**Background**
Server owners who move to 10 Gb/s Ethernet need a dual-port 10G SFP+ network adapter: a plug-in PCI Express card with two ports at the server's rear. Each port takes an optical module or a copper cable with the same plug. Staff change these in the rear aisle while the server runs.

**Goals**
- Both ports carry 10 Gb/s each way at the same time.
- Modules go in and out by hand, without tools. A latched module holds against a 90 N pull on its cable; an unlatched one is pushed out with 11.5 to 22 N. Both figures are the port standard's.
- Each port shows link and speed by two lamps visible from the rear.
- The card runs continuously in 55 °C air, which the server blows along it at 1.5 m/s from the inner end toward the ports.
- It draws at most 9 W with two optical modules, and weighs at most 120 g without them.
- Pressing it into its slot by hand must not bow it and strain soldered joints.
- The server with the card fitted meets Class A radio emission limits.

**Constraints**
- Volume: 200,000 a year.
- Slot: x8 or x16, 5 GT/s per lane. The board is 1.57 mm thick and stays within the low-profile outline of 167.65 x 68.9 mm. Parts stand at most 14.47 mm above it and 2.67 mm below.
- Chassis: a full-height slot opening. The standard bracket, 120 x 18.42 mm, lies against the inside of the rear wall and is held by one screw.
- Modules: SFP+, 13.55 x 8.55 mm, with a latch post of 2.65 x 2.6 x 0.65 mm underneath.
- The maker assembles circuit boards and has its own stamping shop. It moulds no plastics, so moulded parts must be standard bought ones. Final assembly is by hand, with a bench press and a screwdriver.

---

**What the slot leaves me**

Two ports need 20 Gb/s each way. A lane at 5 GT/s carries 4 Gb/s after coding, so four lanes give 16 and eight give 32. I need the x8 edge: 51.3 mm wide, with its key 57.15 mm from the board's front edge. The board is eight-layer FR-4 and uses the whole low-profile outline.

Power comes next. I choose a bought two-port controller, 25 mm square, that takes up to 5 W. At 1.2 V that is 4.2 A, and a linear regulator from 12 V would draw 4.2 x 12 = 50 W. So I use two step-down converters, with bought coils 4 mm high. Two modules at 0.3 A and 3.3 V add 2 W, and I allow 0.5 W for losses: 7.5 W in all.

The ports could stand 16.25 mm apart, as close as the standard lets them. Their bracket openings are 15.25 mm wide, so only 1.0 mm of metal would remain between them, with no room for lamps. I set them 23.5 mm apart, which leaves 8.25 mm. Two 1.3 mm holes beside each port then line up with side-firing lamps on the board, and no light pipes are needed.

**Holding a module and letting it go**

Each port is a cage of stainless 304 strip, 0.25 mm thick and half hard, with a yield of 760 MPa. I need that temper because the cage and its floor are also the port's springs. The inside is 14 x 8.95 mm.

The floor is a separate piece, so its latch tongue can be cut and formed flat. The tongue is 5.1 mm wide, the most the standard allows, and has a window that catches the module's post. It is bent up to press on the module, so freeing the post takes it about 1.1 mm below its free shape. I estimate 3 to 4.7 N for that and about 470 MPa, counting on the floor to give a good part of that travel at the root; both are to be tested. I widen the root to 8 mm, because for the same force that leaves 5.1 / 8 = 64% of the stress there.

A cable pull loads the two straps beside the window, together 2.0 x 0.25 mm. With the ejector's 14 N added, the stress is 104 / 0.5 = 208 MPa.

For the ejector I curl the rear ends of the cage's side walls inward as two arms. A seated module presses them back 1 mm. I estimate 14 N in all, and up to 700 MPa when the module is pushed to its stop. That is close to yield, so it needs measuring.

The cage could be soldered with the other parts, but it would then hide the connector's joints. I press it on cold after reflow, when those joints have been inspected. Each port has twenty press-fit tails, seventeen on the cage and three on the floor. They are 1.1 mm wide for 1.05 mm holes, and an eye in each lets it spring.

**Closing the gap round each mouth**

The bracket's openings are closed rectangles, so metal can touch metal on all four sides. The gap round the cage is 0.25 mm above, 0.375 mm at the sides and 0.7 mm below, where the tongue needs room. I expect tolerances to move the parts by about 0.2 mm. A foam ring would be crushed on one side and loose on the other, and the bracket would drag it as it slides on.

I fit a collar of bowed spring fingers instead, in 301 spring steel 0.05 mm thick. They are formed 0.4 mm further out than the opening allows, and press with about 0.3 N each. There are eighteen per port. None of this kind can stand under the tongue, so a gap of 5.6 x 0.7 mm stays open there.

The bracket is DC01 steel 0.86 mm thick, nickel plated. Two ears reach under the board and take M3 screws. Plain sheet would hold under two turns of thread, so I draw 1 mm collars: 1.86 mm of thread, or 3.7 turns. A folded rim along the other edge stiffens the face where the openings take 10.4 of its 18.42 mm width.

**Heat, and a board that stays flat**

The controller's lid cannot shed 5 W alone. Above it I have 14.47 mm, less 2.3 mm of chip and 0.5 mm of thermal pad. An 11 mm heat sink would reach 13.8 mm at rest, but it is held by springs and can be lifted 1.5 mm before it stops, to 15.3 mm. So I make it 9.5 mm high: 12.3 mm at rest and 13.8 mm at its stop. It starts 2 mm behind the cages and measures 53.4 x 47.75 mm, with about 9,200 mm² in the air. At a cautious 20 W/m²K it runs 5 / (20 x 0.0092) = 27 K above the air. The pad adds 2 K.

Copper would spread the heat better, but this sink would weigh 84 g instead of 25 g and take the card past 150 g. I choose aluminium 6063.

Fixed screws would turn every error in chip height into load on the solder balls. Two bought nylon push pins with springs avoid that. Each spring has 0.5 mm wire, 3.5 working coils and a rate of 2 N/mm, and is squeezed 4 mm, so it gives 8 N. The pins lie diagonally about the chip's centre, which keeps the push central. The sink overhangs the chip toward the card's inner end, where a thumb could rock it, so two bought bumpers 2.8 mm high stand under those corners.

The slot fixes the board's thickness, so stiffness has to come from an added piece. I run a steel rail 145 mm long beside the gold edge, as an upright web with a folded top. Its section has about 34 mm⁴, or 7.0 N·m² in steel; the bare board has 0.44 N·m². The rail is more than fifteen times stiffer.

**Making and assembling it**

At 200,000 a year every sheet part earns a progressive die. That asks for reliefs beside the bracket's bends, and tails and eyes cut in the flat. The sink is sawn from an extrusion, cross-cut, pocketed for the pins and drilled, so its fins share one section with 3.25 mm gaps that a die tongue can bear. The pad is cut with a steel-rule die and the springs are coiled with closed ends.

1. Weld each floor and collar to its cage.
2. Solder the chips, coils and connectors to the board, then the rail.
3. Press the cages down over the connectors.
4. Stick the pad and bumpers to the sink, set it on the chip, and snap the pins through their springs into the board.
5. Slide the bracket over the cage mouths and drive two M3 x 4 screws.

**Checking against the brief**

- Both ports at full rate: to be tested; the slot's lanes give 32 Gb/s for 20.
- Outline and thickness: met, 167.65 x 68.9 x 1.57 mm.
- Height above the board: met at rest, 12.6 mm at the push pins, by all but the bracket, whose standard width reaches 15.6 mm. Met too if someone lifts the sink straight up to its stop, at 12.3 + 1.5 = 13.8 mm. That takes more than 16 N and it springs back. Missed if the inner end is pulled up alone: it tips on the pad's front edge, 21.5 mm from the further pin and 47.2 mm from that end, which rises 1.5 x 47.2 / 21.5 = 3.3 mm, to 15.6 mm, if it stays level from side to side. A corner pulled alone rises further. Both corners of that end must get a push pin, and these aren't in the model yet.
- Depth below: met at the push pins, 2.4 mm for 2.67 mm, but missed by the screw ends at worst. They reach 2.43 mm as drawn, but the longest screw its standard allows, in a board 0.13 mm thin, reaches 4.24 - 1.44 = 2.80 mm. Each head needs a 0.5 mm washer, not drawn so far. The bracket's standard flange reaches 4.4 mm. A push pin goes 1.5 mm lower, to 3.9 mm, only while it is pressed, as when the sink is fitted on the bench; its spring brings it back. Even in a slot that would clear the next card: with slots 20.32 mm apart, its parts stay 20.32 - 1.57 - 14.47 = 4.28 mm below the board.
- 90 N cable pull: the tongue has margin at 208 MPa, and the bracket is drawn against the chassis wall. The welds and tails are to be tested.
- Push-out of 11.5 to 22 N: to be tested; estimate 14 N.
- Modules in and out by hand: to be tested; estimate up to 4.7 N to free the latch.
- Fit: met. The bracket is 120.02 x 18.42 mm, and each port leaves 14 x 8.85 mm under its roof dimples for a module of 13.55 x 8.55 mm.
- Lamps: two per port, each with its hole; how well they show from the rear is to be tested.
- 55 °C air: to be tested. I expect about 84 °C at the chip's lid and want the chip below 105 °C.
- Power: met by the sum above, 7.5 W for 9 W.
- Mass: to be weighed. The parts drawn come to about 100 g for 120 g; the board's copper and small parts add to that.
- Pressing home without bowing: to be tested.
- Class A emissions: to be tested. The open gap under each latch is the weak spot, and the tongue must move there. This point isn't settled: if the card fails, each gap needs a spring finger that yields to the tongue.

One more place needs care. The pressed tongue passes the board's edge by only about 0.1 mm, so a burr there could stop it short of freeing the post. Its travel has to be tried on the finished card; if it falls short, the board's edge must be notched under each tongue.

design.py (build123d, millimetres) builds the pieces and their assembly, and ends with product, the parts list, where each made piece names the folder of its shop programs. Its other words: bodies: what moves as one, the first standing still; joins: how the copies of a body hold; joints: a tree, each at 0 in the pose drawn; flexible: thin and springy; stops: copies that meet at the end of a range; springs: their two ends; order: each copy with the way it comes from, and how far; show: about six seconds of the product at work; stands: false if it is held, hung or bolted down; mounted: what a wall, door or bench holds; part_of: the larger machine; limbs: a latch, tab or flap that bends as part of its piece; yearly: how many are made in a year; spec: the ratings, loads, sizes and flows of such a product; tools: tool points with their payload.

FILE: design.py
"""Dual-port 10 Gb/s SFP+ network adapter: a low-profile PCIe x8 card with a full-height bracket.

Card frame: x from the board's front edge, y from the tip of the gold edge, z from the component face.
"""
from math import cos, radians, sin, tan

from build123d import *


# Board: PCIe CEM low profile, half length, x8 edge
BOARD_L, BOARD_H, BOARD_T = 167.65, 68.9, 1.57
KEY_X, KEY_W, KEY_H = 57.15, 1.9, 8.4
EDGE_X0, EDGE_X1, EDGE_CHAMFER = 45, 96.3, 0.5
BEVEL_DEPTH, BEVEL_ANGLE = 1.4, 20
SHOULDER_Y, LUG_Y = 12.75, 4.5
LUG_X, GUARD_X0, GUARD_X1 = 15, 33.35, 41.35
ROUTER_R = 0.8
HOLE_D = 3.2
SCREWS = [(10, 9), (5, 63.5)]
TOOLING_HOLES = [(37.35, 8.75), (159, 65.5)]

# Cages: SFP+ cage to SFF-8432; x from the mouth, y from the port's middle
PORTS = [27.75, 51.25]
MOUTH_X = -5
BORE_W, BORE_H, CAGE_L = 14, 8.95, 48.8
CAGE_T = CAGE_R = 0.25
CAGE_BEND = CAGE_T + CAGE_R
FLOOR_Z = 0.45  # floor, walls and back stand clear of the board's tracks
CAGE_W, CAGE_H = BORE_W + 2 * CAGE_T, BORE_H + 2 * CAGE_T
CAGE_TOP = FLOOR_Z + CAGE_H
WALL_L, WALL_TOP, WALL_FOOT = CAGE_L - CAGE_T, CAGE_TOP - CAGE_BEND, FLOOR_Z + CAGE_BEND
SKIRT_X = 30.5  # from here back the walls reach down to the floor's underside
VENT_D, VENT_X, VENT_STEP, VENT_Y, VENT_ROWS = 2, 12, 4.5, 4, 8
VENTS = [(VENT_X + i * VENT_STEP, y) for i in range(VENT_ROWS) for y in ((-VENT_Y, VENT_Y) if i % 2 else (0,))]
DIMPLE_X, DIMPLE_D, DIMPLE_H = 9.8, 0.6, 0.1
BACK_NECK, BACK_SLIT, BACK_SLIT_L = 11.8, 0.6, 1.3
HEEL_TOP, HEEL_PLAY = 1.8, 0.1  # the back stands on a heel of each wall, and drives its last tails home
SILL_L = 7.5  # the walls fold under at the mouth, and close its lower corners
TAIL_W, TAIL_L, TAIL_SHOULDER, TAIL_HOLE = 1.1, 2.4, 1.6, 1.05  # press-fit tails, in the SFP host board's pattern
TAIL_NECK, TAIL_TIP, TAIL_GRIP = 0.9, 0.4, 1
NEEDLE_W, NEEDLE_L, NEEDLE_Z = 0.35, 1.3, -1.05  # the eye that lets a tail spring in its hole
WALL_TAILS = {1: [11.6, 21.6, 31.6, 34.4, 39.1, 41.6, 44.1],
              -1: [16.6, 26.6, 34.4, 36.6, 39.1, 44.1, 46.6]}
BACK_TAILS = [-4.8, 0, 4.8]
FLOOR_TAILS = [(11.6, -1.45), (31.6, 1.45), (31.6, -3.95)]  # one anchors the latch, two fence the connector in
# The module's end, at 47.5, presses the kick-out arms back 1; latched, they push with 14 N in all (SFP: 11.5 to 22)
ARM_Z, ARM_W, ARM_L = 3.2, 5.4, 3
ARM_R, ARM_ANGLE, ARM_KNEE = 0.5, 59, 0.5  # two like bends, and the flat between them
ARM_X, ARM_ROOT, ARM_SLIT = 47.2, 8.5, 0.4  # where the first bend begins, and the strip of wall that springs with the arm

# Cage floor with the latch for the SFP module's post
TAIL_BEND = CAGE_R + CAGE_T / 2  # from the start of a floor tail's bend to its middle plane
FLOOR_L, FLOOR_W = FLOOR_TAILS[-1][0] - TAIL_BEND, CAGE_W - 2 * CAGE_BEND
LANCE_L, LANCE_W = 3.5, TAIL_SHOULDER + 0.8
FLAP_X1, FLAP_TOP = 29.5, 5
FLAP_SLOT_W, FLAP_SLOT_TOP = TAIL_SHOULDER + 0.2, WALL_FOOT + 0.3  # room for the shoulders of the walls' tails
# The tongue follows the module through its 0.4 of play, and frees the post under about 4 N
LATCH_W, LATCH_SLIT = 5.1, 0.4  # the widest tongue that SFP allows
LATCH_ROOT, LATCH_ROOT_W, FLARE_X0, FLARE_X1 = 10.7, 8, 6.5, 9.5  # it widens toward its root, to even out the stress
LATCH_BEND_X, LATCH_R = 10.2, 0.5
LATCH_RISE, LATCH_SWING = 3.5, 7.9  # degrees: bent up to press on the module; pressed down to free its post
LIP_X, LIP_L, LIP_ANGLE = 1.2, 1.6, 35  # the lip drops 0.9, to below the post
CATCH_X, CATCH_W, CATCH_L, CATCH_SIDE, CATCH_R = 2.3, 3.1, 3.5, 0.6, 0.3  # for a post 2.65 x 2.6 x 0.65, 2.5 behind the module's stop

# Shield collar round each mouth
COLLAR_T, COLLAR_BAND = 0.05, 1
FINGER_W, FINGER_PITCH, FINGER_R = 1.8, 2.1, 0.5
FINGER_ROOT, FINGER_CREST, FINGER_TIP = 1.2, 3.7, 5.6
FINGER_PRELOAD = 9  # degrees that each finger is bent further out than the window lets it: 0.4 at its crest
FINGERS_TOP, FINGERS_SIDE, FINGERS_UNDER = 6, 4, 2
COLLAR_GAP = 5.6  # open underneath, for the latch
UNDER_Y = (COLLAR_GAP + FINGER_W + FINGER_PITCH) / 2

# Module connector: SFP+ 20 contacts, SFF-8071; x from its pegs
SOCKET_X, SOCKET_L, SOCKET_W, SOCKET_H = 42.5, 7, 11.2, 5.4
CARD_SLOT_W, CARD_SLOT_H, CARD_SLOT_L, CARD_SLOT_Z = 9.4, 1.35, 6, FLOOR_Z + CAGE_T + 2.75
PEG_Y, PEG_D, PEG_L, PEG_HOLE = 4.8, 1.4, 1, 1.55
LEAD_PITCH, LEAD_X, LEAD_STAGGER = 0.8, 4.1, 0.2

# Bracket: PCIe CEM full height
BRACKET_T, BRACKET_R = 0.86, 0.45
BRACKET_BEND = BRACKET_T + BRACKET_R
FACE_X = KEY_X - 59.05
BRACKET_W, BRACKET_L, BRACKET_MID = 18.42, 120.02, 6.38
BRACKET_Z0, BRACKET_Z1 = BRACKET_MID - BRACKET_W / 2, BRACKET_MID + BRACKET_W / 2
LEDGE_Y = LUG_Y + 100.36
TONGUE_W, TONGUE_L, TONGUE_R = 10.2, 7.3, 2
TAB_L, TAB_W, TAB_OFFSET, TAB_NECK_Y = 11.43, 19.05, 2.54, 102.5
TAB_Z1 = BRACKET_Z1 - TAB_OFFSET
TAB_Z0 = TAB_Z1 - TAB_W
NOTCH_X, NOTCH_W = FACE_X - 5.08, 4.42  # for the chassis screw, 6-32 or M3
TAB_SLOT_Z, TAB_SLOT_W, TAB_SLOT_L = 3.7, 3.2, 4
WINDOW_W, WINDOW_H, WINDOW_R, WINDOW_SILL = 15.25, 10.4, 0.4, -0.25  # SFP bezel opening; its low sill lets the latch swing
WINDOW_Z = WINDOW_SILL + WINDOW_H / 2
RIM_X, RIM_Y0, RIM_Y1, RELIEF_W, RELIEF_DEEP = 1.6, 9, 85.5, 1, 0.5
EAR_W, EAR_CORNER = 8, 1.5
EAR_Y0, EAR_Y1 = SCREWS[0][1] - EAR_W / 2, SCREWS[1][1] + EAR_W / 2
RIM_Z, EAR_Z = BRACKET_Z1 - BRACKET_BEND, -BOARD_T + BRACKET_R  # where the two long bends begin
THREAD_D, THREAD_COLLAR = 3, 1  # 3.7 turns of M3, within the 2.67 that PCIe allows behind the board
EYE_Y, EYE_D = -3, 4.8
LAMP_OFFSETS, LAMP_Z, LAMP_D = (9.2, 11.6), 0.5, 1.3  # link and speed lamps beside each port, in line with LEDs 0.6 high
LAMPS = [y - offset for y in PORTS for offset in LAMP_OFFSETS]

# Stiffener rail
RAIL_X0, RAIL_X1, RAIL_Y, RAIL_TOP, RAIL_CLEAR = 3.5, 148.5, 17.8, 9, 2
RAIL_T = RAIL_R = 0.8
RAIL_W, RAIL_TAPER = 3.2, 2
RAIL_FEET = [8, 51.5, 98.5, 137.5]
FOOT_W, FOOT_PIN_W, FOOT_PIN_L, FOOT_HOLE = 4, 1.6, 2.8, 2
FOOT_STAGGER = 0.2  # the holes lie to each side in turn, and hold the rail upright until it is soldered

# Controller, pad and heat sink
CHIP_X, CHIP_Y, CHIP_W, CHIP_H = 62, 44.5, 25, 2.3
BALL_ROWS, BALL_PITCH, BALL_H, SUBSTRATE_T, LID_W = 24, 1, 0.5, 1.1, 21
CHIP_WATTS = 5  # at most
PAD_W, PAD_T, PAD_R = 20, 0.5, 1
SINK_X, SINK_Y, SINK_Z = 45.8, 20.2, CHIP_H + PAD_T
SINK_H, SINK_BASE = 9.5, 2.5  # lifted to its stop, the sink stays within the 14.47 that PCIe allows
FIN_T, FIN_PITCH, FIN_ROWS, FIN_R = 1, 4.25, 12, 0.4
FIN_L, CUT_W, FIN_COLUMNS = 6.4, 3, 6
SINK_L, SINK_W = FIN_COLUMNS * (FIN_L + CUT_W) - CUT_W, (FIN_ROWS - 1) * FIN_PITCH + FIN_T
CUTS = [i * (FIN_L + CUT_W) - CUT_W / 2 for i in range(1, FIN_COLUMNS)]
PUSH_PINS = [(CHIP_X + s * 11.5, CHIP_Y + s * 19) for s in (-1, 1)]
SINK_HOLES = [(x - SINK_X, y - SINK_Y) for x, y in PUSH_PINS]
POCKET_W = 8
POCKETS = [(0, FIN_L, (1, 2)),  # from x, to x, the rows of fins that make room for a pin
           (SINK_HOLES[1][0] - POCKET_W / 2, SINK_HOLES[1][0] + POCKET_W / 2, (10, 11))]
BUMPER_D, BUMPER_TOP_D, BUMPER_INSET = 8, 7, 5.5
BUMPERS = [(SINK_X + SINK_L - BUMPER_INSET, SINK_Y + y) for y in (BUMPER_INSET, SINK_W - BUMPER_INSET)]  # under the overhanging end

# Push pins and their springs
PIN_D, PIN_HEAD_D, PIN_HEAD_H, PIN_NUB_D, PIN_NUB_H = 3, 5.5, 1.5, 2.4, 0.8
BARB_D, BARB_W, BARB_TIP_D, BARB_L, BARB_SLIT, BARB_SLIT_L = 3.9, 2, 2.2, 2.4, 1.4, 9
SPRING_D, SPRING_WIRE, SPRING_L, SPRING_FREE, SPRING_COILS = 5, 0.5, 5, 9, 3.5
SPRING_Z = SINK_Z + SINK_BASE
PIN_STEP_D, PIN_STROKE = 3.8, 1.5  # the step under the head centres the spring and ends its stroke
PIN_GRIP = BOARD_T + SPRING_Z + SPRING_L

# Coils of the two step-down converters
SQUARE_COIL_AT, SQUARE_COIL_W, SQUARE_COIL_H = (127.5, 25.5), 10.2, 4
ROUND_COIL_AT, ROUND_COIL_W, ROUND_COIL_H, COIL_BASE = (129.5, 56.3), 7, 4, 1
TERMINAL_T, TERMINAL_W = 0.3, 3

SCREW_L, SCREW_HEAD_D, SCREW_HEAD_H = 4, 5.6, 2.4  # ISO 7045 M3 x 4


def profile(corners):
    """A face with the corners (u, v) or (u, v, radius)."""
    radii = [c[2] if len(c) > 2 else 0 for c in corners]
    with BuildSketch() as face:
        with BuildLine():
            FilletPolyline([c[:2] for c in corners], radius=radii, close=True)
        make_face()
    return face.sketch


def both_sides(half):
    """Corners (x, y) of an outline that is symmetric about y = 0."""
    return [(x, -y, *r) for x, y, *r in half] + half[::-1]


def bent_strip(points, radius, thickness):
    """Section of a bent strip; the metal lies to the left of the line through the points."""
    with BuildSketch() as section:
        with BuildLine():
            FilletPolyline(points, radius=radius)
            offset(amount=thickness, side=Side.LEFT)
        make_face()
    return section.sketch


def board_outline():
    c, key, slot = EDGE_CHAMFER, KEY_W / 2, (EDGE_X0 - GUARD_X1) / 2
    corners = [(0, LUG_Y), (LUG_X, LUG_Y), (LUG_X, SHOULDER_Y, ROUTER_R), (GUARD_X0, SHOULDER_Y, ROUTER_R),
               (GUARD_X0, LUG_Y), (EDGE_X0, LUG_Y), (EDGE_X0, c), (EDGE_X0 + c, 0),
               (KEY_X - key - c, 0), (KEY_X - key, c), (KEY_X + key, c), (KEY_X + key + c, 0),
               (EDGE_X1 - c, 0), (EDGE_X1, c), (EDGE_X1, SHOULDER_Y, ROUTER_R),
               (BOARD_L, SHOULDER_Y), (BOARD_L, BOARD_H), (0, BOARD_H)]
    with BuildSketch() as outline:
        add(profile(corners))
        with Locations((KEY_X, 0)):
            SlotOverall(2 * KEY_H, KEY_W, rotation=90, mode=Mode.SUBTRACT)
        with Locations((GUARD_X1 + slot, 0)):
            SlotOverall(2 * SHOULDER_Y, 2 * slot, rotation=90, mode=Mode.SUBTRACT)
    return outline.sketch


def cage_holes(port):
    """Where a cage's tails stand on the board."""
    walls = [(MOUTH_X + x, port + side * (CAGE_W - CAGE_T) / 2) for side, xs in WALL_TAILS.items() for x in xs]
    return walls + [(MOUTH_X + x, port + y) for x, y in [(CAGE_L - CAGE_T / 2, y) for y in BACK_TAILS] + FLOOR_TAILS]


RAIL_HOLES = [(x, RAIL_Y - RAIL_T / 2 + (-1) ** i * FOOT_STAGGER) for i, x in enumerate(RAIL_FEET)]


def make_board():
    drills = {HOLE_D: SCREWS + TOOLING_HOLES + PUSH_PINS, FOOT_HOLE: RAIL_HOLES,
              TAIL_HOLE: [at for y in PORTS for at in cage_holes(y)],
              PEG_HOLE: [(MOUTH_X + SOCKET_X, y + s * PEG_Y) for y in PORTS for s in (-1, 1)]}
    drop = BEVEL_DEPTH * tan(radians(BEVEL_ANGLE))
    with BuildPart() as board:
        with BuildSketch():
            add(board_outline())
            for d, places in drills.items():
                with Locations(places):
                    Circle(d / 2, mode=Mode.SUBTRACT)
        extrude(amount=BOARD_T)
        with BuildSketch(Plane.YZ):  # bevels of the gold edge
            Polygon((0, 0), (BEVEL_DEPTH, 0), (0, drop), align=None)
            Polygon((0, BOARD_T - drop), (BEVEL_DEPTH, BOARD_T), (0, BOARD_T), align=None)
        extrude(amount=BOARD_L, mode=Mode.SUBTRACT)
    return board.part


def bracket_face():
    """Corners (y, z) of the bracket's flat face, up to its three bends."""
    tip, r = LEDGE_Y - BRACKET_L, BRACKET_R
    neck = tip + TONGUE_L
    flare = neck + (BRACKET_W - TONGUE_W) / 2
    low, high = BRACKET_MID - TONGUE_W / 2, BRACKET_MID + TONGUE_W / 2

    def relief(y, way, edge, bend, root):
        return [(y + way * RELIEF_W, edge, 0.4), (y + way * RELIEF_W, root, 0.45), (y, root, 0.45), (y, bend)]

    ear, rim = (BRACKET_Z0, EAR_Z, EAR_Z + RELIEF_DEEP), (BRACKET_Z1, RIM_Z, RIM_Z - RELIEF_DEEP)
    return [(tip, low, TONGUE_R), (neck, low, 1), (flare, BRACKET_Z0, 1),
            *relief(EAR_Y0, -1, *ear), *relief(EAR_Y1, 1, *ear)[::-1],
            (TAB_NECK_Y - (BRACKET_Z0 - TAB_Z0), BRACKET_Z0, 1), (TAB_NECK_Y, TAB_Z0, 1), (LEDGE_Y - r, TAB_Z0),
            (LEDGE_Y - r, TAB_Z1), (TAB_NECK_Y, TAB_Z1, 1), (TAB_NECK_Y - TAB_OFFSET, BRACKET_Z1, 1),
            *relief(RIM_Y1, 1, *rim), *relief(RIM_Y0, -1, *rim)[::-1],
            (flare, BRACKET_Z1, 1), (neck, high, 1), (tip, high, TONGUE_R)]


def bracket_tab():
    """Corners (x, z) of the flange that lies on the chassis ledge."""
    root, end = FACE_X - BRACKET_R, FACE_X - TAB_L
    n, s, top = NOTCH_W / 2, TAB_SLOT_W / 2, BRACKET_Z0 + NOTCH_W / 2
    return [(root, TAB_Z0), (root, TAB_Z1), (end, TAB_Z1, 1.5),
            (end, TAB_SLOT_Z + s, 0.5), (end + TAB_SLOT_L, TAB_SLOT_Z + s, 0.5),
            (end + TAB_SLOT_L, TAB_SLOT_Z - s, 0.5), (end, TAB_SLOT_Z - s, 0.5), (end, TAB_Z0, 1.5),
            (NOTCH_X - n, TAB_Z0, 0.5), (NOTCH_X - n, top, 2.1), (NOTCH_X + n, top, 2.1), (NOTCH_X + n, TAB_Z0, 0.5)]


def bracket_rim():
    """Corners (x, y) of the stiffening rim."""
    root = FACE_X + BRACKET_BEND
    return [(root, RIM_Y0), (RIM_X, RIM_Y0, 1), (RIM_X, RIM_Y1, 1), (root, RIM_Y1)]


def bracket_ears():
    """Corners (x, y) of the flange under the board, with its two ears."""
    root = FACE_X + BRACKET_BEND
    near, far = (x + EAR_W / 2 for x, _ in SCREWS)
    return [(root, EAR_Y0), (near, EAR_Y0, EAR_CORNER), (near, EAR_Y0 + EAR_W, EAR_CORNER), (RIM_X, EAR_Y0 + EAR_W, 1),
            (RIM_X, EAR_Y1 - EAR_W, 1), (far, EAR_Y1 - EAR_W, EAR_CORNER), (far, EAR_Y1, EAR_CORNER), (root, EAR_Y1)]


def elbow(centre, inside, thickness, quadrant):
    """Section of a square bend: a quarter ring about its centre."""
    with BuildSketch() as ring:
        with Locations(centre):
            Circle(inside + thickness)
            Circle(inside, mode=Mode.SUBTRACT)
            Rectangle(inside + thickness, inside + thickness, rotation=90 * (quadrant - 1), align=Align.MIN, mode=Mode.INTERSECT)
    return ring.sketch


def make_bracket():
    t, r = BRACKET_T, BRACKET_R
    with BuildPart() as bracket:
        with BuildSketch(Plane.YZ.offset(FACE_X)):
            add(profile(bracket_face()))
            with Locations([(y, WINDOW_Z) for y in PORTS]):
                RectangleRounded(WINDOW_W, WINDOW_H, WINDOW_R, mode=Mode.SUBTRACT)
            with Locations([(y, LAMP_Z) for y in LAMPS]):
                Circle(LAMP_D / 2, mode=Mode.SUBTRACT)
            with Locations((EYE_Y, BRACKET_MID)):
                Circle(EYE_D / 2, mode=Mode.SUBTRACT)
        extrude(amount=t, dir=(1, 0, 0))
        # flange for the chassis screw
        with BuildSketch(Plane.XY.offset(TAB_Z0)):
            add(elbow((FACE_X - r, LEDGE_Y - r), r, t, 1))
        extrude(amount=TAB_W)
        with BuildSketch(Plane.XZ.offset(-LEDGE_Y)):
            add(profile(bracket_tab()))
        extrude(amount=t, dir=(0, 1, 0))
        # rim above the cages, and the ears under the board
        for corners, z, under, quadrant in ((bracket_rim(), RIM_Z, BRACKET_Z1 - t, 2), (bracket_ears(), EAR_Z, -BOARD_T - t, 3)):
            y0, y1 = corners[0][1], corners[-1][1]
            with BuildSketch(Plane.XZ.offset(-y1)):
                add(elbow((FACE_X + BRACKET_BEND, z), r, t, quadrant))
            extrude(amount=y1 - y0)
            with BuildSketch(Plane.XY.offset(under)):
                add(profile(corners))
            extrude(amount=t)
        # drawn collars, tapped M3
        with Locations([(x, y, -BOARD_T) for x, y in SCREWS]):
            Cylinder((THREAD_D + t) / 2, t + THREAD_COLLAR, align=(Align.CENTER, Align.CENTER, Align.MAX))
            Hole(THREAD_D / 2, t + THREAD_COLLAR)
    return bracket.part


def tail(at, edge):
    """Corners of a press-fit tail and the shoulder that it stands on, under a wall's lower edge."""
    s, w = TAIL_SHOULDER / 2, TAIL_W / 2
    half = [(s, edge), (s, 0), (TAIL_NECK / 2, 0), (w, NEEDLE_Z + TAIL_GRIP / 2), (w, NEEDLE_Z - TAIL_GRIP / 2), (TAIL_TIP / 2, -TAIL_L)]
    return [(at - u, z) for u, z in half] + [(at + u, z) for u, z in half[::-1]]


def with_eyes(corners, tails):
    """A face with an eye in each of its tails."""
    with BuildSketch() as face:
        add(profile(corners))
        with Locations([(u, NEEDLE_Z) for u in tails]):
            SlotOverall(NEEDLE_L, NEEDLE_W, rotation=90, mode=Mode.SUBTRACT)
    return face.sketch


def cage_wall(side):
    """Corners (x, z) of a side wall, with its tails and the root of its kick-out arm."""
    slit = ARM_X - ARM_ROOT
    corners = [(0, WALL_TOP), (0, WALL_FOOT), *[c for x in WALL_TAILS[side] if x < SKIRT_X for c in tail(x, WALL_FOOT)],
               (SKIRT_X, WALL_FOOT), (SKIRT_X, FLOOR_Z), *[c for x in WALL_TAILS[side] if x > SKIRT_X for c in tail(x, FLOOR_Z)]]
    low, high = ARM_Z, ARM_Z + ARM_W
    corners += [(CAGE_L, FLOOR_Z), (CAGE_L, HEEL_TOP), (WALL_L, HEEL_TOP)]
    return corners + [(WALL_L, low - ARM_SLIT), (slit, low - ARM_SLIT), (slit, low), (ARM_X, low), (ARM_X, high),
                      (slit, high), (slit, high + ARM_SLIT), (WALL_L, high + ARM_SLIT), (WALL_L, WALL_TOP)]


def cage_roof():
    """Corners (x, y) of the roof, slit beside the back's bend."""
    w, n, slit = CAGE_W / 2 - CAGE_BEND, BACK_NECK / 2, CAGE_L - BACK_SLIT_L
    return both_sides([(0, w), (WALL_L, w), (WALL_L, n + BACK_SLIT), (slit, n + BACK_SLIT), (slit, n), (CAGE_L - CAGE_BEND, n)])

def cage_back():
    """Corners (y, z) of the back wall."""
    w, n, shoulder = CAGE_W / 2, BACK_NECK / 2, WALL_TOP - BACK_SLIT
    half = [(n, WALL_TOP), (n, shoulder), (w, shoulder), (w, HEEL_TOP), (BORE_W / 2 - HEEL_PLAY, HEEL_TOP), (BORE_W / 2 - HEEL_PLAY, FLOOR_Z)]
    return [(-y, z) for y, z in half] + [c for y in BACK_TAILS for c in tail(y, FLOOR_Z)] + half[::-1]

def beside_tongue(x):
    """y of the outer edge of the slit beside the tongue's flare."""
    return LATCH_SLIT + (LATCH_W + (LATCH_ROOT_W - LATCH_W) * (x - FLARE_X0) / (FLARE_X1 - FLARE_X0)) / 2


SILL = [(0, FLOOR_W / 2), (0, beside_tongue(FLARE_X0)), (FLARE_X0, beside_tongue(FLARE_X0)), (SILL_L, beside_tongue(SILL_L)), (SILL_L, FLOOR_W / 2)]


def make_cage():
    t, r = CAGE_T, CAGE_R
    with BuildPart() as cage:
        with BuildSketch(Plane.XY.offset(CAGE_TOP - t)):
            add(profile(cage_roof()))
            with Locations(VENTS):
                Circle(VENT_D / 2, mode=Mode.SUBTRACT)
        extrude(amount=t)
        # two dimples that steady the module
        for z, mode in ((CAGE_TOP - t, Mode.ADD), (CAGE_TOP, Mode.SUBTRACT)):
            with Locations([(DIMPLE_X, y, z - DIMPLE_H / 2) for y in (-VENT_Y, VENT_Y)]):
                Cone(DIMPLE_D / 2, DIMPLE_D / 2 + DIMPLE_H, DIMPLE_H, mode=mode)
        for side in (-1, 1):
            with BuildSketch(Plane.YZ):
                add(elbow((side * (CAGE_W / 2 - CAGE_BEND), WALL_TOP), r, t, 1 if side > 0 else 2))
            extrude(amount=WALL_L)
            with BuildSketch(Plane.XZ.offset(-side * BORE_W / 2)):
                add(with_eyes(cage_wall(side), WALL_TAILS[side]))
            extrude(amount=t, dir=(0, side, 0))
            with BuildSketch(Plane.YZ):
                add(elbow((side * FLOOR_W / 2, WALL_FOOT), r, t, 4 if side > 0 else 3))
            extrude(amount=SILL_L)
            with BuildSketch(Plane.XY.offset(FLOOR_Z)):
                add(profile([(x, side * y) for x, y in SILL]))
            extrude(amount=t, dir=(0, 0, 1))
        # kick-out arms: the module's end presses them back, and they keep its post against the catch until the latch lets go
        back = (ARM_R + t) * tan(radians(ARM_ANGLE / 2))
        heel = Vector(ARM_X + back, -CAGE_W / 2)
        knee = heel + Vector(ARM_KNEE + 2 * back, 0).rotate(Axis.Z, ARM_ANGLE)
        tip = knee + Vector(ARM_L + back, 0).rotate(Axis.Z, 2 * ARM_ANGLE)
        with BuildSketch(Plane.XY.offset(ARM_Z)):
            add(bent_strip([(ARM_X - ARM_SLIT, -CAGE_W / 2), heel, knee, tip], ARM_R + t, t))
            mirror(about=Plane.XZ)
        extrude(amount=ARM_W, dir=(0, 0, 1))
        with BuildSketch(Plane.XZ):
            add(elbow((CAGE_L - CAGE_BEND, WALL_TOP), r, t, 1))
        extrude(amount=BACK_NECK / 2, both=True)
        with BuildSketch(Plane.YZ.offset(WALL_L)):
            add(with_eyes(cage_back(), BACK_TAILS))
        extrude(amount=t, dir=(1, 0, 0))
    return cage.part


def floor_plate():
    """Corners (x, y) of the floor, with the root of the latch tongue."""
    w, lap, n = FLOOR_W / 2, CAGE_W / 2 - CAGE_R, LATCH_ROOT_W / 2
    return both_sides([(LATCH_ROOT - LATCH_SLIT, n), (LATCH_ROOT, n, 0.15), (LATCH_ROOT, n + LATCH_SLIT, 0.15), (SILL_L, n + LATCH_SLIT),
                       (SILL_L, lap), (FLAP_X1, lap), (FLAP_X1, w), (FLOOR_L, w, 0.5)])


TONGUE = both_sides([(LIP_X - LIP_L, LATCH_W / 2), (FLARE_X0, LATCH_W / 2), (FLARE_X1, LATCH_ROOT_W / 2), (LATCH_ROOT, LATCH_ROOT_W / 2)])
CATCH = [(CATCH_X + x, s * CATCH_W / 2, CATCH_R) for x, s in ((0, -1), (CATCH_SIDE, -1), (CATCH_L, 0), (CATCH_SIDE, 1), (0, 1))]
FLAP = [(SILL_L, WALL_FOOT), (FLAP_X1, WALL_FOOT), (FLAP_X1, FLAP_TOP, 0.5), (SILL_L, FLAP_TOP, 0.5)]


def make_cage_floor():
    t, r, a, top = CAGE_T, CAGE_R, radians(LIP_ANGLE), FLOOR_Z + CAGE_T
    crest = top + (LATCH_BEND_X - LIP_X) * tan(radians(LATCH_RISE))
    with BuildPart() as floor:
        with BuildSketch(Plane.XZ):  # tongue, with the lip that leads the module's post in
            add(bent_strip([(LATCH_ROOT, top), (LATCH_BEND_X, top), (LIP_X, crest), (LIP_X - LIP_L * cos(a), crest - LIP_L * sin(a))],
                           [LATCH_R, LATCH_R + t], t))
        extrude(amount=FLOOR_W / 2, both=True)
        with BuildSketch():
            add(profile(TONGUE))
            add(profile(CATCH), mode=Mode.SUBTRACT)
        extrude(amount=crest, both=True, mode=Mode.INTERSECT)
        with BuildSketch(Plane.XY.offset(FLOOR_Z)):
            add(profile(floor_plate()))
            with Locations(Vector(FLOOR_TAILS[0]) + (LANCE_L / 2 - TAIL_BEND, 0)):
                Rectangle(LANCE_L, LANCE_W, mode=Mode.SUBTRACT)
        extrude(amount=t, dir=(0, 0, 1))
        for x, y in FLOOR_TAILS:
            with BuildSketch(Plane.XZ.offset(-y)):
                add(elbow((x - TAIL_BEND, FLOOR_Z - r), r, t, 1))
            extrude(amount=TAIL_SHOULDER / 2, both=True)
            with BuildSketch(Plane.YZ.offset(x)):
                add(with_eyes(tail(y, FLOOR_Z - r), [y]))
            extrude(amount=t / 2, both=True)
        for side in (-1, 1):  # flaps that lap the cage's walls
            with BuildSketch(Plane.YZ.offset(SILL_L)):
                add(elbow((side * (CAGE_W / 2 - r), WALL_FOOT), r, t, 4 if side > 0 else 3))
            extrude(amount=FLAP_X1 - SILL_L)
            with BuildSketch(Plane.XZ.offset(-side * CAGE_W / 2)):
                add(profile(FLAP))
            extrude(amount=t, dir=(0, side, 0))
            with Locations([(x, side * CAGE_W / 2, 0) for x in WALL_TAILS[side] if x < FLAP_X1]):
                Box(FLAP_SLOT_W, CAGE_W - FLOOR_W, 2 * FLAP_SLOT_TOP, mode=Mode.SUBTRACT)
    return floor.part


def finger_line(gap):
    """Underside (x, rise) of a shield finger: the window presses its crest until its tip bears on the cage."""
    return [(COLLAR_BAND, 0), (FINGER_ROOT, 0), (FINGER_CREST, gap - COLLAR_T), (FINGER_TIP, 0)]


GAP_TOP, GAP_SIDE, GAP_UNDER = WINDOW_SILL + WINDOW_H - CAGE_TOP, (WINDOW_W - CAGE_W) / 2, FLOOR_Z - WINDOW_SILL


def make_collar():
    w, h, t = CAGE_W / 2, CAGE_H / 2, COLLAR_T
    rows = [((0, h), (0, 1), FINGERS_TOP, GAP_TOP)]  # middle, outward way, fingers, gap
    rows += [((s * w, 0), (s, 0), FINGERS_SIDE, GAP_SIDE) for s in (-1, 1)]
    rows += [((s * UNDER_Y, -h), (0, -1), FINGERS_UNDER, GAP_UNDER) for s in (-1, 1)]
    with BuildPart() as collar:
        with BuildSketch(Plane.YZ):
            add(bent_strip([(-COLLAR_GAP / 2, -h), (-w, -h), (-w, h), (w, h), (w, -h), (COLLAR_GAP / 2, -h)], CAGE_BEND, t))
        extrude(amount=COLLAR_BAND, dir=(1, 0, 0))
        for middle, out, count, gap in rows:
            row = Plane((0, *middle), x_dir=(1, 0, 0), z_dir=(0, -out[1], out[0]))
            with BuildSketch(*[row.offset((i - (count - 1) / 2) * FINGER_PITCH) for i in range(count)]):
                add(bent_strip(finger_line(gap), [FINGER_R + t, FINGER_R], t))
            extrude(amount=FINGER_W / 2, both=True)
    return collar.part


def rail_web():
    """Corners (x, z) of the rail's web and feet."""
    f, p, top = FOOT_W / 2, FOOT_PIN_W / 2, RAIL_TOP - RAIL_T - RAIL_R
    corners = [(RAIL_X0, top), (RAIL_X0, RAIL_CLEAR, 1)]
    for x in RAIL_FEET:
        half = [(f, RAIL_CLEAR, 0.5), (f, 0, 0.3), (p, 0), (p, -FOOT_PIN_L, 0.5)]
        corners += [(x - u, *c) for u, *c in half] + [(x + u, *c) for u, *c in half[::-1]]
    return corners + [(RAIL_X1, RAIL_CLEAR, 1), (RAIL_X1, top)]


def rail_top():
    """Corners (x, y) of the folded top; y from the web's back."""
    root = -RAIL_T - RAIL_R
    return [(RAIL_X0, root), (RAIL_X0 + RAIL_TAPER, -RAIL_W, 2), (RAIL_X1 - RAIL_TAPER, -RAIL_W, 2), (RAIL_X1, root)]


def make_rail():
    bend = RAIL_T + RAIL_R
    with BuildPart() as rail:
        with BuildSketch(Plane.XZ):
            add(profile(rail_web()))
        extrude(amount=RAIL_T, dir=(0, -1, 0))
        with BuildSketch(Plane.YZ.offset(RAIL_X0)):
            add(elbow((-bend, RAIL_TOP - bend), RAIL_R, RAIL_T, 1))
        extrude(amount=RAIL_X1 - RAIL_X0)
        with BuildSketch(Plane.XY.offset(RAIL_TOP - RAIL_T)):
            add(profile(rail_top()))
        extrude(amount=RAIL_T)
    return rail.part


def sink_section():
    """The extruded section (y, z): a base with twelve fins, round at tips and roots."""
    with BuildSketch() as section:
        Rectangle(SINK_W, SINK_BASE, align=Align.MIN)
        with Locations([(i * FIN_PITCH, 0) for i in range(FIN_ROWS)]):
            Rectangle(FIN_T, SINK_H, align=Align.MIN)
        fillet(section.vertices().filter_by(lambda v: v.Y > 0), FIN_R)
    return section.sketch


def make_heat_sink():
    with BuildPart() as sink:
        with BuildSketch(Plane.YZ):
            add(sink_section())
        extrude(amount=SINK_L)
        with BuildSketch(Plane.XY.offset(SINK_BASE)):
            with Locations([(x, SINK_W / 2) for x in CUTS]):
                Rectangle(CUT_W, SINK_W)
            for x0, x1, (first, last) in POCKETS:
                with Locations(((x0 + x1) / 2, (first + last) / 2 * FIN_PITCH + FIN_T / 2)):
                    Rectangle(x1 - x0, (last - first + 1) * FIN_PITCH)
        extrude(amount=SINK_H, mode=Mode.SUBTRACT)
        with Locations(SINK_HOLES):
            Hole(HOLE_D / 2)
    return sink.part


def make_thermal_pad():
    with BuildPart() as pad:
        with BuildSketch():
            RectangleRounded(PAD_W, PAD_W, PAD_R)
        extrude(amount=PAD_T)
    return pad.part


def make_bumper():
    with BuildPart() as bumper:
        Cone(BUMPER_TOP_D / 2, BUMPER_D / 2, SINK_Z, align=(Align.CENTER, Align.CENTER, Align.MIN))
    return bumper.part


def make_spring():
    with BuildPart() as spring:
        with BuildSketch():
            Circle(SPRING_D / 2)
            Circle(SPRING_D / 2 - SPRING_WIRE, mode=Mode.SUBTRACT)
        extrude(amount=SPRING_L)
    return spring.part


def make_push_pin():
    """The origin is the barb's shoulder, under the board."""
    step, top = PIN_GRIP - SPRING_L + PIN_STROKE, PIN_GRIP + PIN_HEAD_H
    with BuildPart() as pin:
        with BuildSketch(Plane.XZ):
            add(profile([(0, -BARB_L), (BARB_TIP_D / 2, -BARB_L), (BARB_D / 2, 0), (PIN_D / 2, 0),
                         (PIN_D / 2, step), (PIN_STEP_D / 2, step), (PIN_STEP_D / 2, PIN_GRIP),
                         (PIN_HEAD_D / 2, PIN_GRIP), (PIN_HEAD_D / 2, top, 0.6), (PIN_NUB_D / 2, top),
                         (PIN_NUB_D / 2, top + PIN_NUB_H, 0.5), (0, top + PIN_NUB_H)]))
        revolve(axis=Axis.Z)
        with Locations((0, 0, -BARB_L)):
            Box(BARB_SLIT, BARB_D, 2 * BARB_SLIT_L, mode=Mode.SUBTRACT)
        with Locations([(0, s * (BARB_W + BARB_D) / 2, 0) for s in (-1, 1)]):  # flats that let the closed barb through its hole
            Box(BARB_D, BARB_D, BARB_L, align=(Align.CENTER, Align.CENTER, Align.MAX), mode=Mode.SUBTRACT)
    return pin.part


def make_controller():
    balls = (BALL_ROWS - 0.5) * BALL_PITCH
    with BuildPart() as chip:
        for width, z0, z1 in ((balls, 0, BALL_H), (CHIP_W, BALL_H, BALL_H + SUBSTRATE_T), (LID_W, BALL_H + SUBSTRATE_T, CHIP_H)):
            with BuildSketch(Plane.XY.offset(z0)):
                Rectangle(width, width)
            extrude(amount=z1 - z0)
    return chip.part


def make_connector():
    with BuildPart() as socket:
        with BuildSketch():
            Rectangle(SOCKET_L, SOCKET_W)
        extrude(amount=SOCKET_H)
        with BuildSketch(Plane.YZ.offset(-SOCKET_L / 2)):
            with Locations((0, CARD_SLOT_Z)):
                Rectangle(CARD_SLOT_W, CARD_SLOT_H)
        extrude(amount=CARD_SLOT_L, mode=Mode.SUBTRACT)
        chamfer(socket.faces().sort_by(Axis.X)[0].inner_wires()[0].edges(), 0.5)
        with BuildSketch():  # solder leads
            with Locations((-LEAD_X, -LEAD_STAGGER), (LEAD_X, LEAD_STAGGER)):
                with GridLocations(0, LEAD_PITCH, 1, 10):
                    Rectangle(1.4, 0.3)
        extrude(amount=0.2)
        with Locations((0, -PEG_Y), (0, PEG_Y)):
            Cylinder(PEG_D / 2, PEG_L, align=(Align.CENTER, Align.CENTER, Align.MAX))
    return socket.part


def make_square_coil():
    with BuildPart() as coil:
        with BuildSketch():
            RectangleRounded(SQUARE_COIL_W, SQUARE_COIL_W, 0.5)
        extrude(amount=SQUARE_COIL_H)
        with BuildSketch():  # terminals
            Rectangle(SQUARE_COIL_W + 2 * TERMINAL_T, TERMINAL_W)
        extrude(amount=SQUARE_COIL_H / 2)
    return coil.part


def make_round_coil():
    with BuildPart() as coil:
        with BuildSketch():
            RectangleRounded(ROUND_COIL_W, ROUND_COIL_W, 0.5)
        extrude(amount=COIL_BASE)
        Cylinder(ROUND_COIL_W / 2 - 0.1, ROUND_COIL_H, align=(Align.CENTER, Align.CENTER, Align.MIN))
        fillet(coil.edges().sort_by(Axis.Z)[-1], 0.5)
    return coil.part


def make_screw():
    with BuildPart() as screw:
        with BuildSketch(Plane.XZ):
            add(profile([(0, -SCREW_L), (THREAD_D / 2 - 0.35, -SCREW_L), (THREAD_D / 2, 0.35 - SCREW_L), (THREAD_D / 2, 0),
                         (SCREW_HEAD_D / 2, 0), (SCREW_HEAD_D / 2, SCREW_HEAD_H, 1.3), (0, SCREW_HEAD_H)]))
        revolve(axis=Axis.Z)
        with BuildSketch(Plane.XZ, Plane.YZ):  # cross recess
            Polygon((-1.4, SCREW_HEAD_H), (-0.5, 0.7), (0.5, 0.7), (1.4, SCREW_HEAD_H), align=None)
        extrude(amount=0.35, both=True, mode=Mode.SUBTRACT)
    return screw.part


LIFT = -TAB_Z0  # the bracket's flange is the lowest point

if __name__ == "__main__":
    card = Pos(0, 0, LIFT)
    cage, floor, collar, connector = make_cage(), make_cage_floor(), make_collar(), make_connector()
    pin, spring, screw, bumper = make_push_pin(), make_spring(), make_screw(), make_bumper()
    assembly = Compound(children=[
        card * Pos(0, 0, -BOARD_T) * make_board(),  # Board-1
        card * make_bracket(),  # Bracket-1
        card * Pos(0, RAIL_Y) * make_rail(),  # Stiffener rail-1
        card * Pos(CHIP_X, CHIP_Y) * make_controller(),  # Controller-1
        card * Pos(SQUARE_COIL_AT) * make_square_coil(),  # Square coil-1
        card * Pos(ROUND_COIL_AT) * make_round_coil(),  # Round coil-1
        card * Pos(CHIP_X, CHIP_Y, CHIP_H) * make_thermal_pad(),  # Thermal pad-1
        card * Pos(SINK_X, SINK_Y, SINK_Z) * make_heat_sink(),  # Heat sink-1
        *[card * Pos(MOUTH_X, y) * cage for y in PORTS],  # Cage
        *[card * Pos(MOUTH_X, y) * floor for y in PORTS],  # Cage floor
        *[card * Pos(MOUTH_X, y, FLOOR_Z + CAGE_H / 2) * collar for y in PORTS],  # Shield collar
        *[card * Pos(MOUTH_X + SOCKET_X, y) * connector for y in PORTS],  # Module connector
        *[card * Pos(x, y, -BOARD_T) * pin for x, y in PUSH_PINS],  # Push pin
        *[card * Pos(x, y, SPRING_Z) * spring for x, y in PUSH_PINS],  # Pin spring
        *[card * Pos(x, y) * screw for x, y in SCREWS],  # Bracket screw
        *[card * Pos(x, y) * bumper for x, y in BUMPERS],  # Sink bumper
    ])

BOTH = (1, 2)
UP = [0, 0, 1]
product = {
    "name": "Dual-port 10G SFP+ network adapter",
    "yearly": 200000,
    "part_of": "server",
    "stands": False,
    "mounted": ["Bracket-1"],
    "pieces": {
        "Board": {"folder": "board", "material": "FR4", "finish": "#1f6b3a plastic"},
        "Bracket": {"folder": "bracket", "material": "steel DC01", "finish": "nickel"},
        "Stiffener rail": {"folder": "rail", "material": "steel DC01", "finish": "tin"},
        "Cage": {"folder": "cage", "material": "stainless steel 304", "finish": "nickel"},
        "Cage floor": {"folder": "cage_floor", "material": "stainless steel 304", "finish": "nickel"},
        "Shield collar": {"folder": "collar", "material": "stainless spring steel 301", "finish": "nickel", "flexible": True},
        "Heat sink": {"folder": "heat_sink", "material": "aluminium 6063-T6", "finish": "aluminium"},
        "Thermal pad": {"folder": "thermal_pad", "material": "silicone", "finish": "grey rubber"},  # ceramic filled, 3 W/m K
        "Pin spring": {"folder": "spring", "material": "spring steel", "finish": "steel"},
        "Controller": {"bought": f"two-port 10 Gb/s Ethernet controller chip, BGA-576 25 x 25, {CHIP_WATTS} W", "finish": "grey plastic", "grams": 4},
        "Square coil": {"bought": "power inductor 2.2 uH 12 A, 10 x 10 x 4, surface mount", "finish": "#303034 plastic", "grams": 2.3},
        "Round coil": {"bought": "power inductor 6.8 uH 4 A, saturating at 6 A, 7 x 7 x 4, surface mount", "finish": "#3c3836 plastic", "grams": 0.6},
        "Module connector": {"bought": "SFP+ connector, 20 contacts at 0.8, surface mount", "finish": "black plastic", "grams": 0.8},
        "Push pin": {"bought": "heat sink push pin 3 x 12, nylon", "material": "PA6", "finish": "black plastic", "grams": 0.15, "flexible": True},
        "Sink bumper": {"bought": "self-adhesive polyurethane bumper 8 x 2.8, flat top", "material": "TPU", "finish": "black rubber", "grams": 0.15},
        "Bracket screw": {"bought": "ISO7045 M3x4", "finish": "nickel"},  # 0.4 N m, with a locking patch on the thread
    },
    "bodies": {"card": ["Board-1"], "sink": ["Heat sink-1", "Thermal pad-1", "Sink bumper-1", "Sink bumper-2"]},
    "joins": [
        *[[f"{name}-1", "Board-1", "solder"] for name in ("Controller", "Square coil", "Round coil", "Stiffener rail")],
        *[[copy, "Heat sink-1", "glue"] for copy in ("Thermal pad-1", "Sink bumper-1", "Sink bumper-2")],  # by their own adhesive
        *[[f"Module connector-{n}", "Board-1", "solder"] for n in BOTH],
        *[[f"{name}-{n}", "Board-1", "press"] for name in ("Cage", "Cage floor") for n in BOTH],
        *[[f"Cage floor-{n}", f"Cage-{n}", "weld"] for n in BOTH],  # laser spot welds through the flaps, and where the floor butts on the sills
        *[[f"Shield collar-{n}", f"Cage-{n}", "weld"] for n in BOTH],  # laser spot welds through the band, on roof, walls and sills
        *[[f"Push pin-{n}", "Board-1", "snap"] for n in BOTH],
    ],

    # the sink floats on its two push pins, and their springs press it on the chip with 16 N
    "joints": [{"name": "float", "type": "slide", "on": "card", "moves": "sink", "at": [CHIP_X, CHIP_Y, LIFT + CHIP_H], "axis": UP,
                "range": [0, PIN_STROKE]}],
    "stops": [{"joint": "float", "at": 0, "between": ["Thermal pad-1", "Controller-1"]},
              {"joint": "float", "at": PIN_STROKE, "between": ["Heat sink-1", "Push pin-1"]}],

    "limbs": [{"name": f"latch {n}", "of": f"Cage floor-{n}", "at": [MOUTH_X + LATCH_ROOT - LATCH_SLIT / 2, y, LIFT + FLOOR_Z + CAGE_T / 2], "axis": [0, -1, 0],
               "box": [[LIP_X - LIP_L, -(LATCH_ROOT_W + LATCH_SLIT) / 2, -1], [LATCH_ROOT - LATCH_SLIT / 2, (LATCH_ROOT_W + LATCH_SLIT) / 2, 2]],
               "range": [0, LATCH_SWING]} for n, y in zip(BOTH, PORTS)],
    "springs": [{"copy": f"Pin spring-{n}", "from": ["sink", [x, y, LIFT + SPRING_Z]], "to": ["card", [x, y, LIFT + SPRING_Z + SPRING_L]]}
                for n, (x, y) in zip(BOTH, PUSH_PINS)],
    "order": [
        *[{"group": f"cage {n}", "steps": [
            {"put": [f"Cage-{n}"]},
            {"put": [f"Cage floor-{n}"], "from": [0, 0, -1], "travel": 10},
            {"put": [f"Shield collar-{n}"], "from": [-1, 0, 0], "travel": 10}]} for n in BOTH],
        {"put": ["Board-1"]},
        {"put": ["Controller-1", "Square coil-1", "Round coil-1", "Module connector-1", "Module connector-2"], "from": UP, "travel": 10},
        {"put": ["Stiffener rail-1"], "from": UP, "travel": 20},
        *[{"put": [f"@cage {n}"], "from": UP, "travel": 20} for n in BOTH],
        {"group": "sink", "steps": [{"put": ["Heat sink-1"]}, {"put": ["Thermal pad-1", "Sink bumper-1", "Sink bumper-2"], "from": [0, 0, -1], "travel": 5}]},
        {"put": ["@sink"], "from": UP, "travel": 20},
        {"put": ["Pin spring-1", "Pin spring-2"], "from": UP, "travel": 20},
        {"put": ["Push pin-1", "Push pin-2"], "from": UP, "travel": 25},
        {"put": ["Bracket-1"], "from": [-1, 0, 0], "travel": 25},
        {"put": ["Bracket screw-1", "Bracket screw-2"], "from": UP, "travel": 25},
    ],
    "show": [{"move": {"latch 1": LATCH_SWING}, "seconds": 0.8}, {"move": {"latch 1": 0}, "seconds": 0.6},
             {"move": {"latch 2": LATCH_SWING}, "seconds": 0.8}, {"move": {"latch 2": 0}, "seconds": 0.6},
             {"light": True, "seconds": 3}],
    "spec": {
        "mates": [["Board-1", "PCIe card"], ["Bracket-1", "PCIe bracket"], ["Cage-1", "SFP cage"], ["Cage-2", "SFP cage"]],
        "swap": {"pull": [0, 1, 0], "grip": "Bracket-1", "tools": True},  # after the chassis screw is out
        "air": {"in": [1, 0, 0], "watts": 7.5, "rise": 10, "m_s": 1.5, "inlet": 55},
        "loads": [{"on": "Cage floor-1", "newtons": 90, "way": [-1, 0, 0], "at": [MOUTH_X + CATCH_X, PORTS[0], LIFT + FLOOR_Z]},  # a pull on the cable
                  {"on": "Module connector-1", "newtons": 40, "way": [1, 0, 0]}],  # a module going in
        "volts": 12, "watts": 7.5, "grams": 100,
    },
}
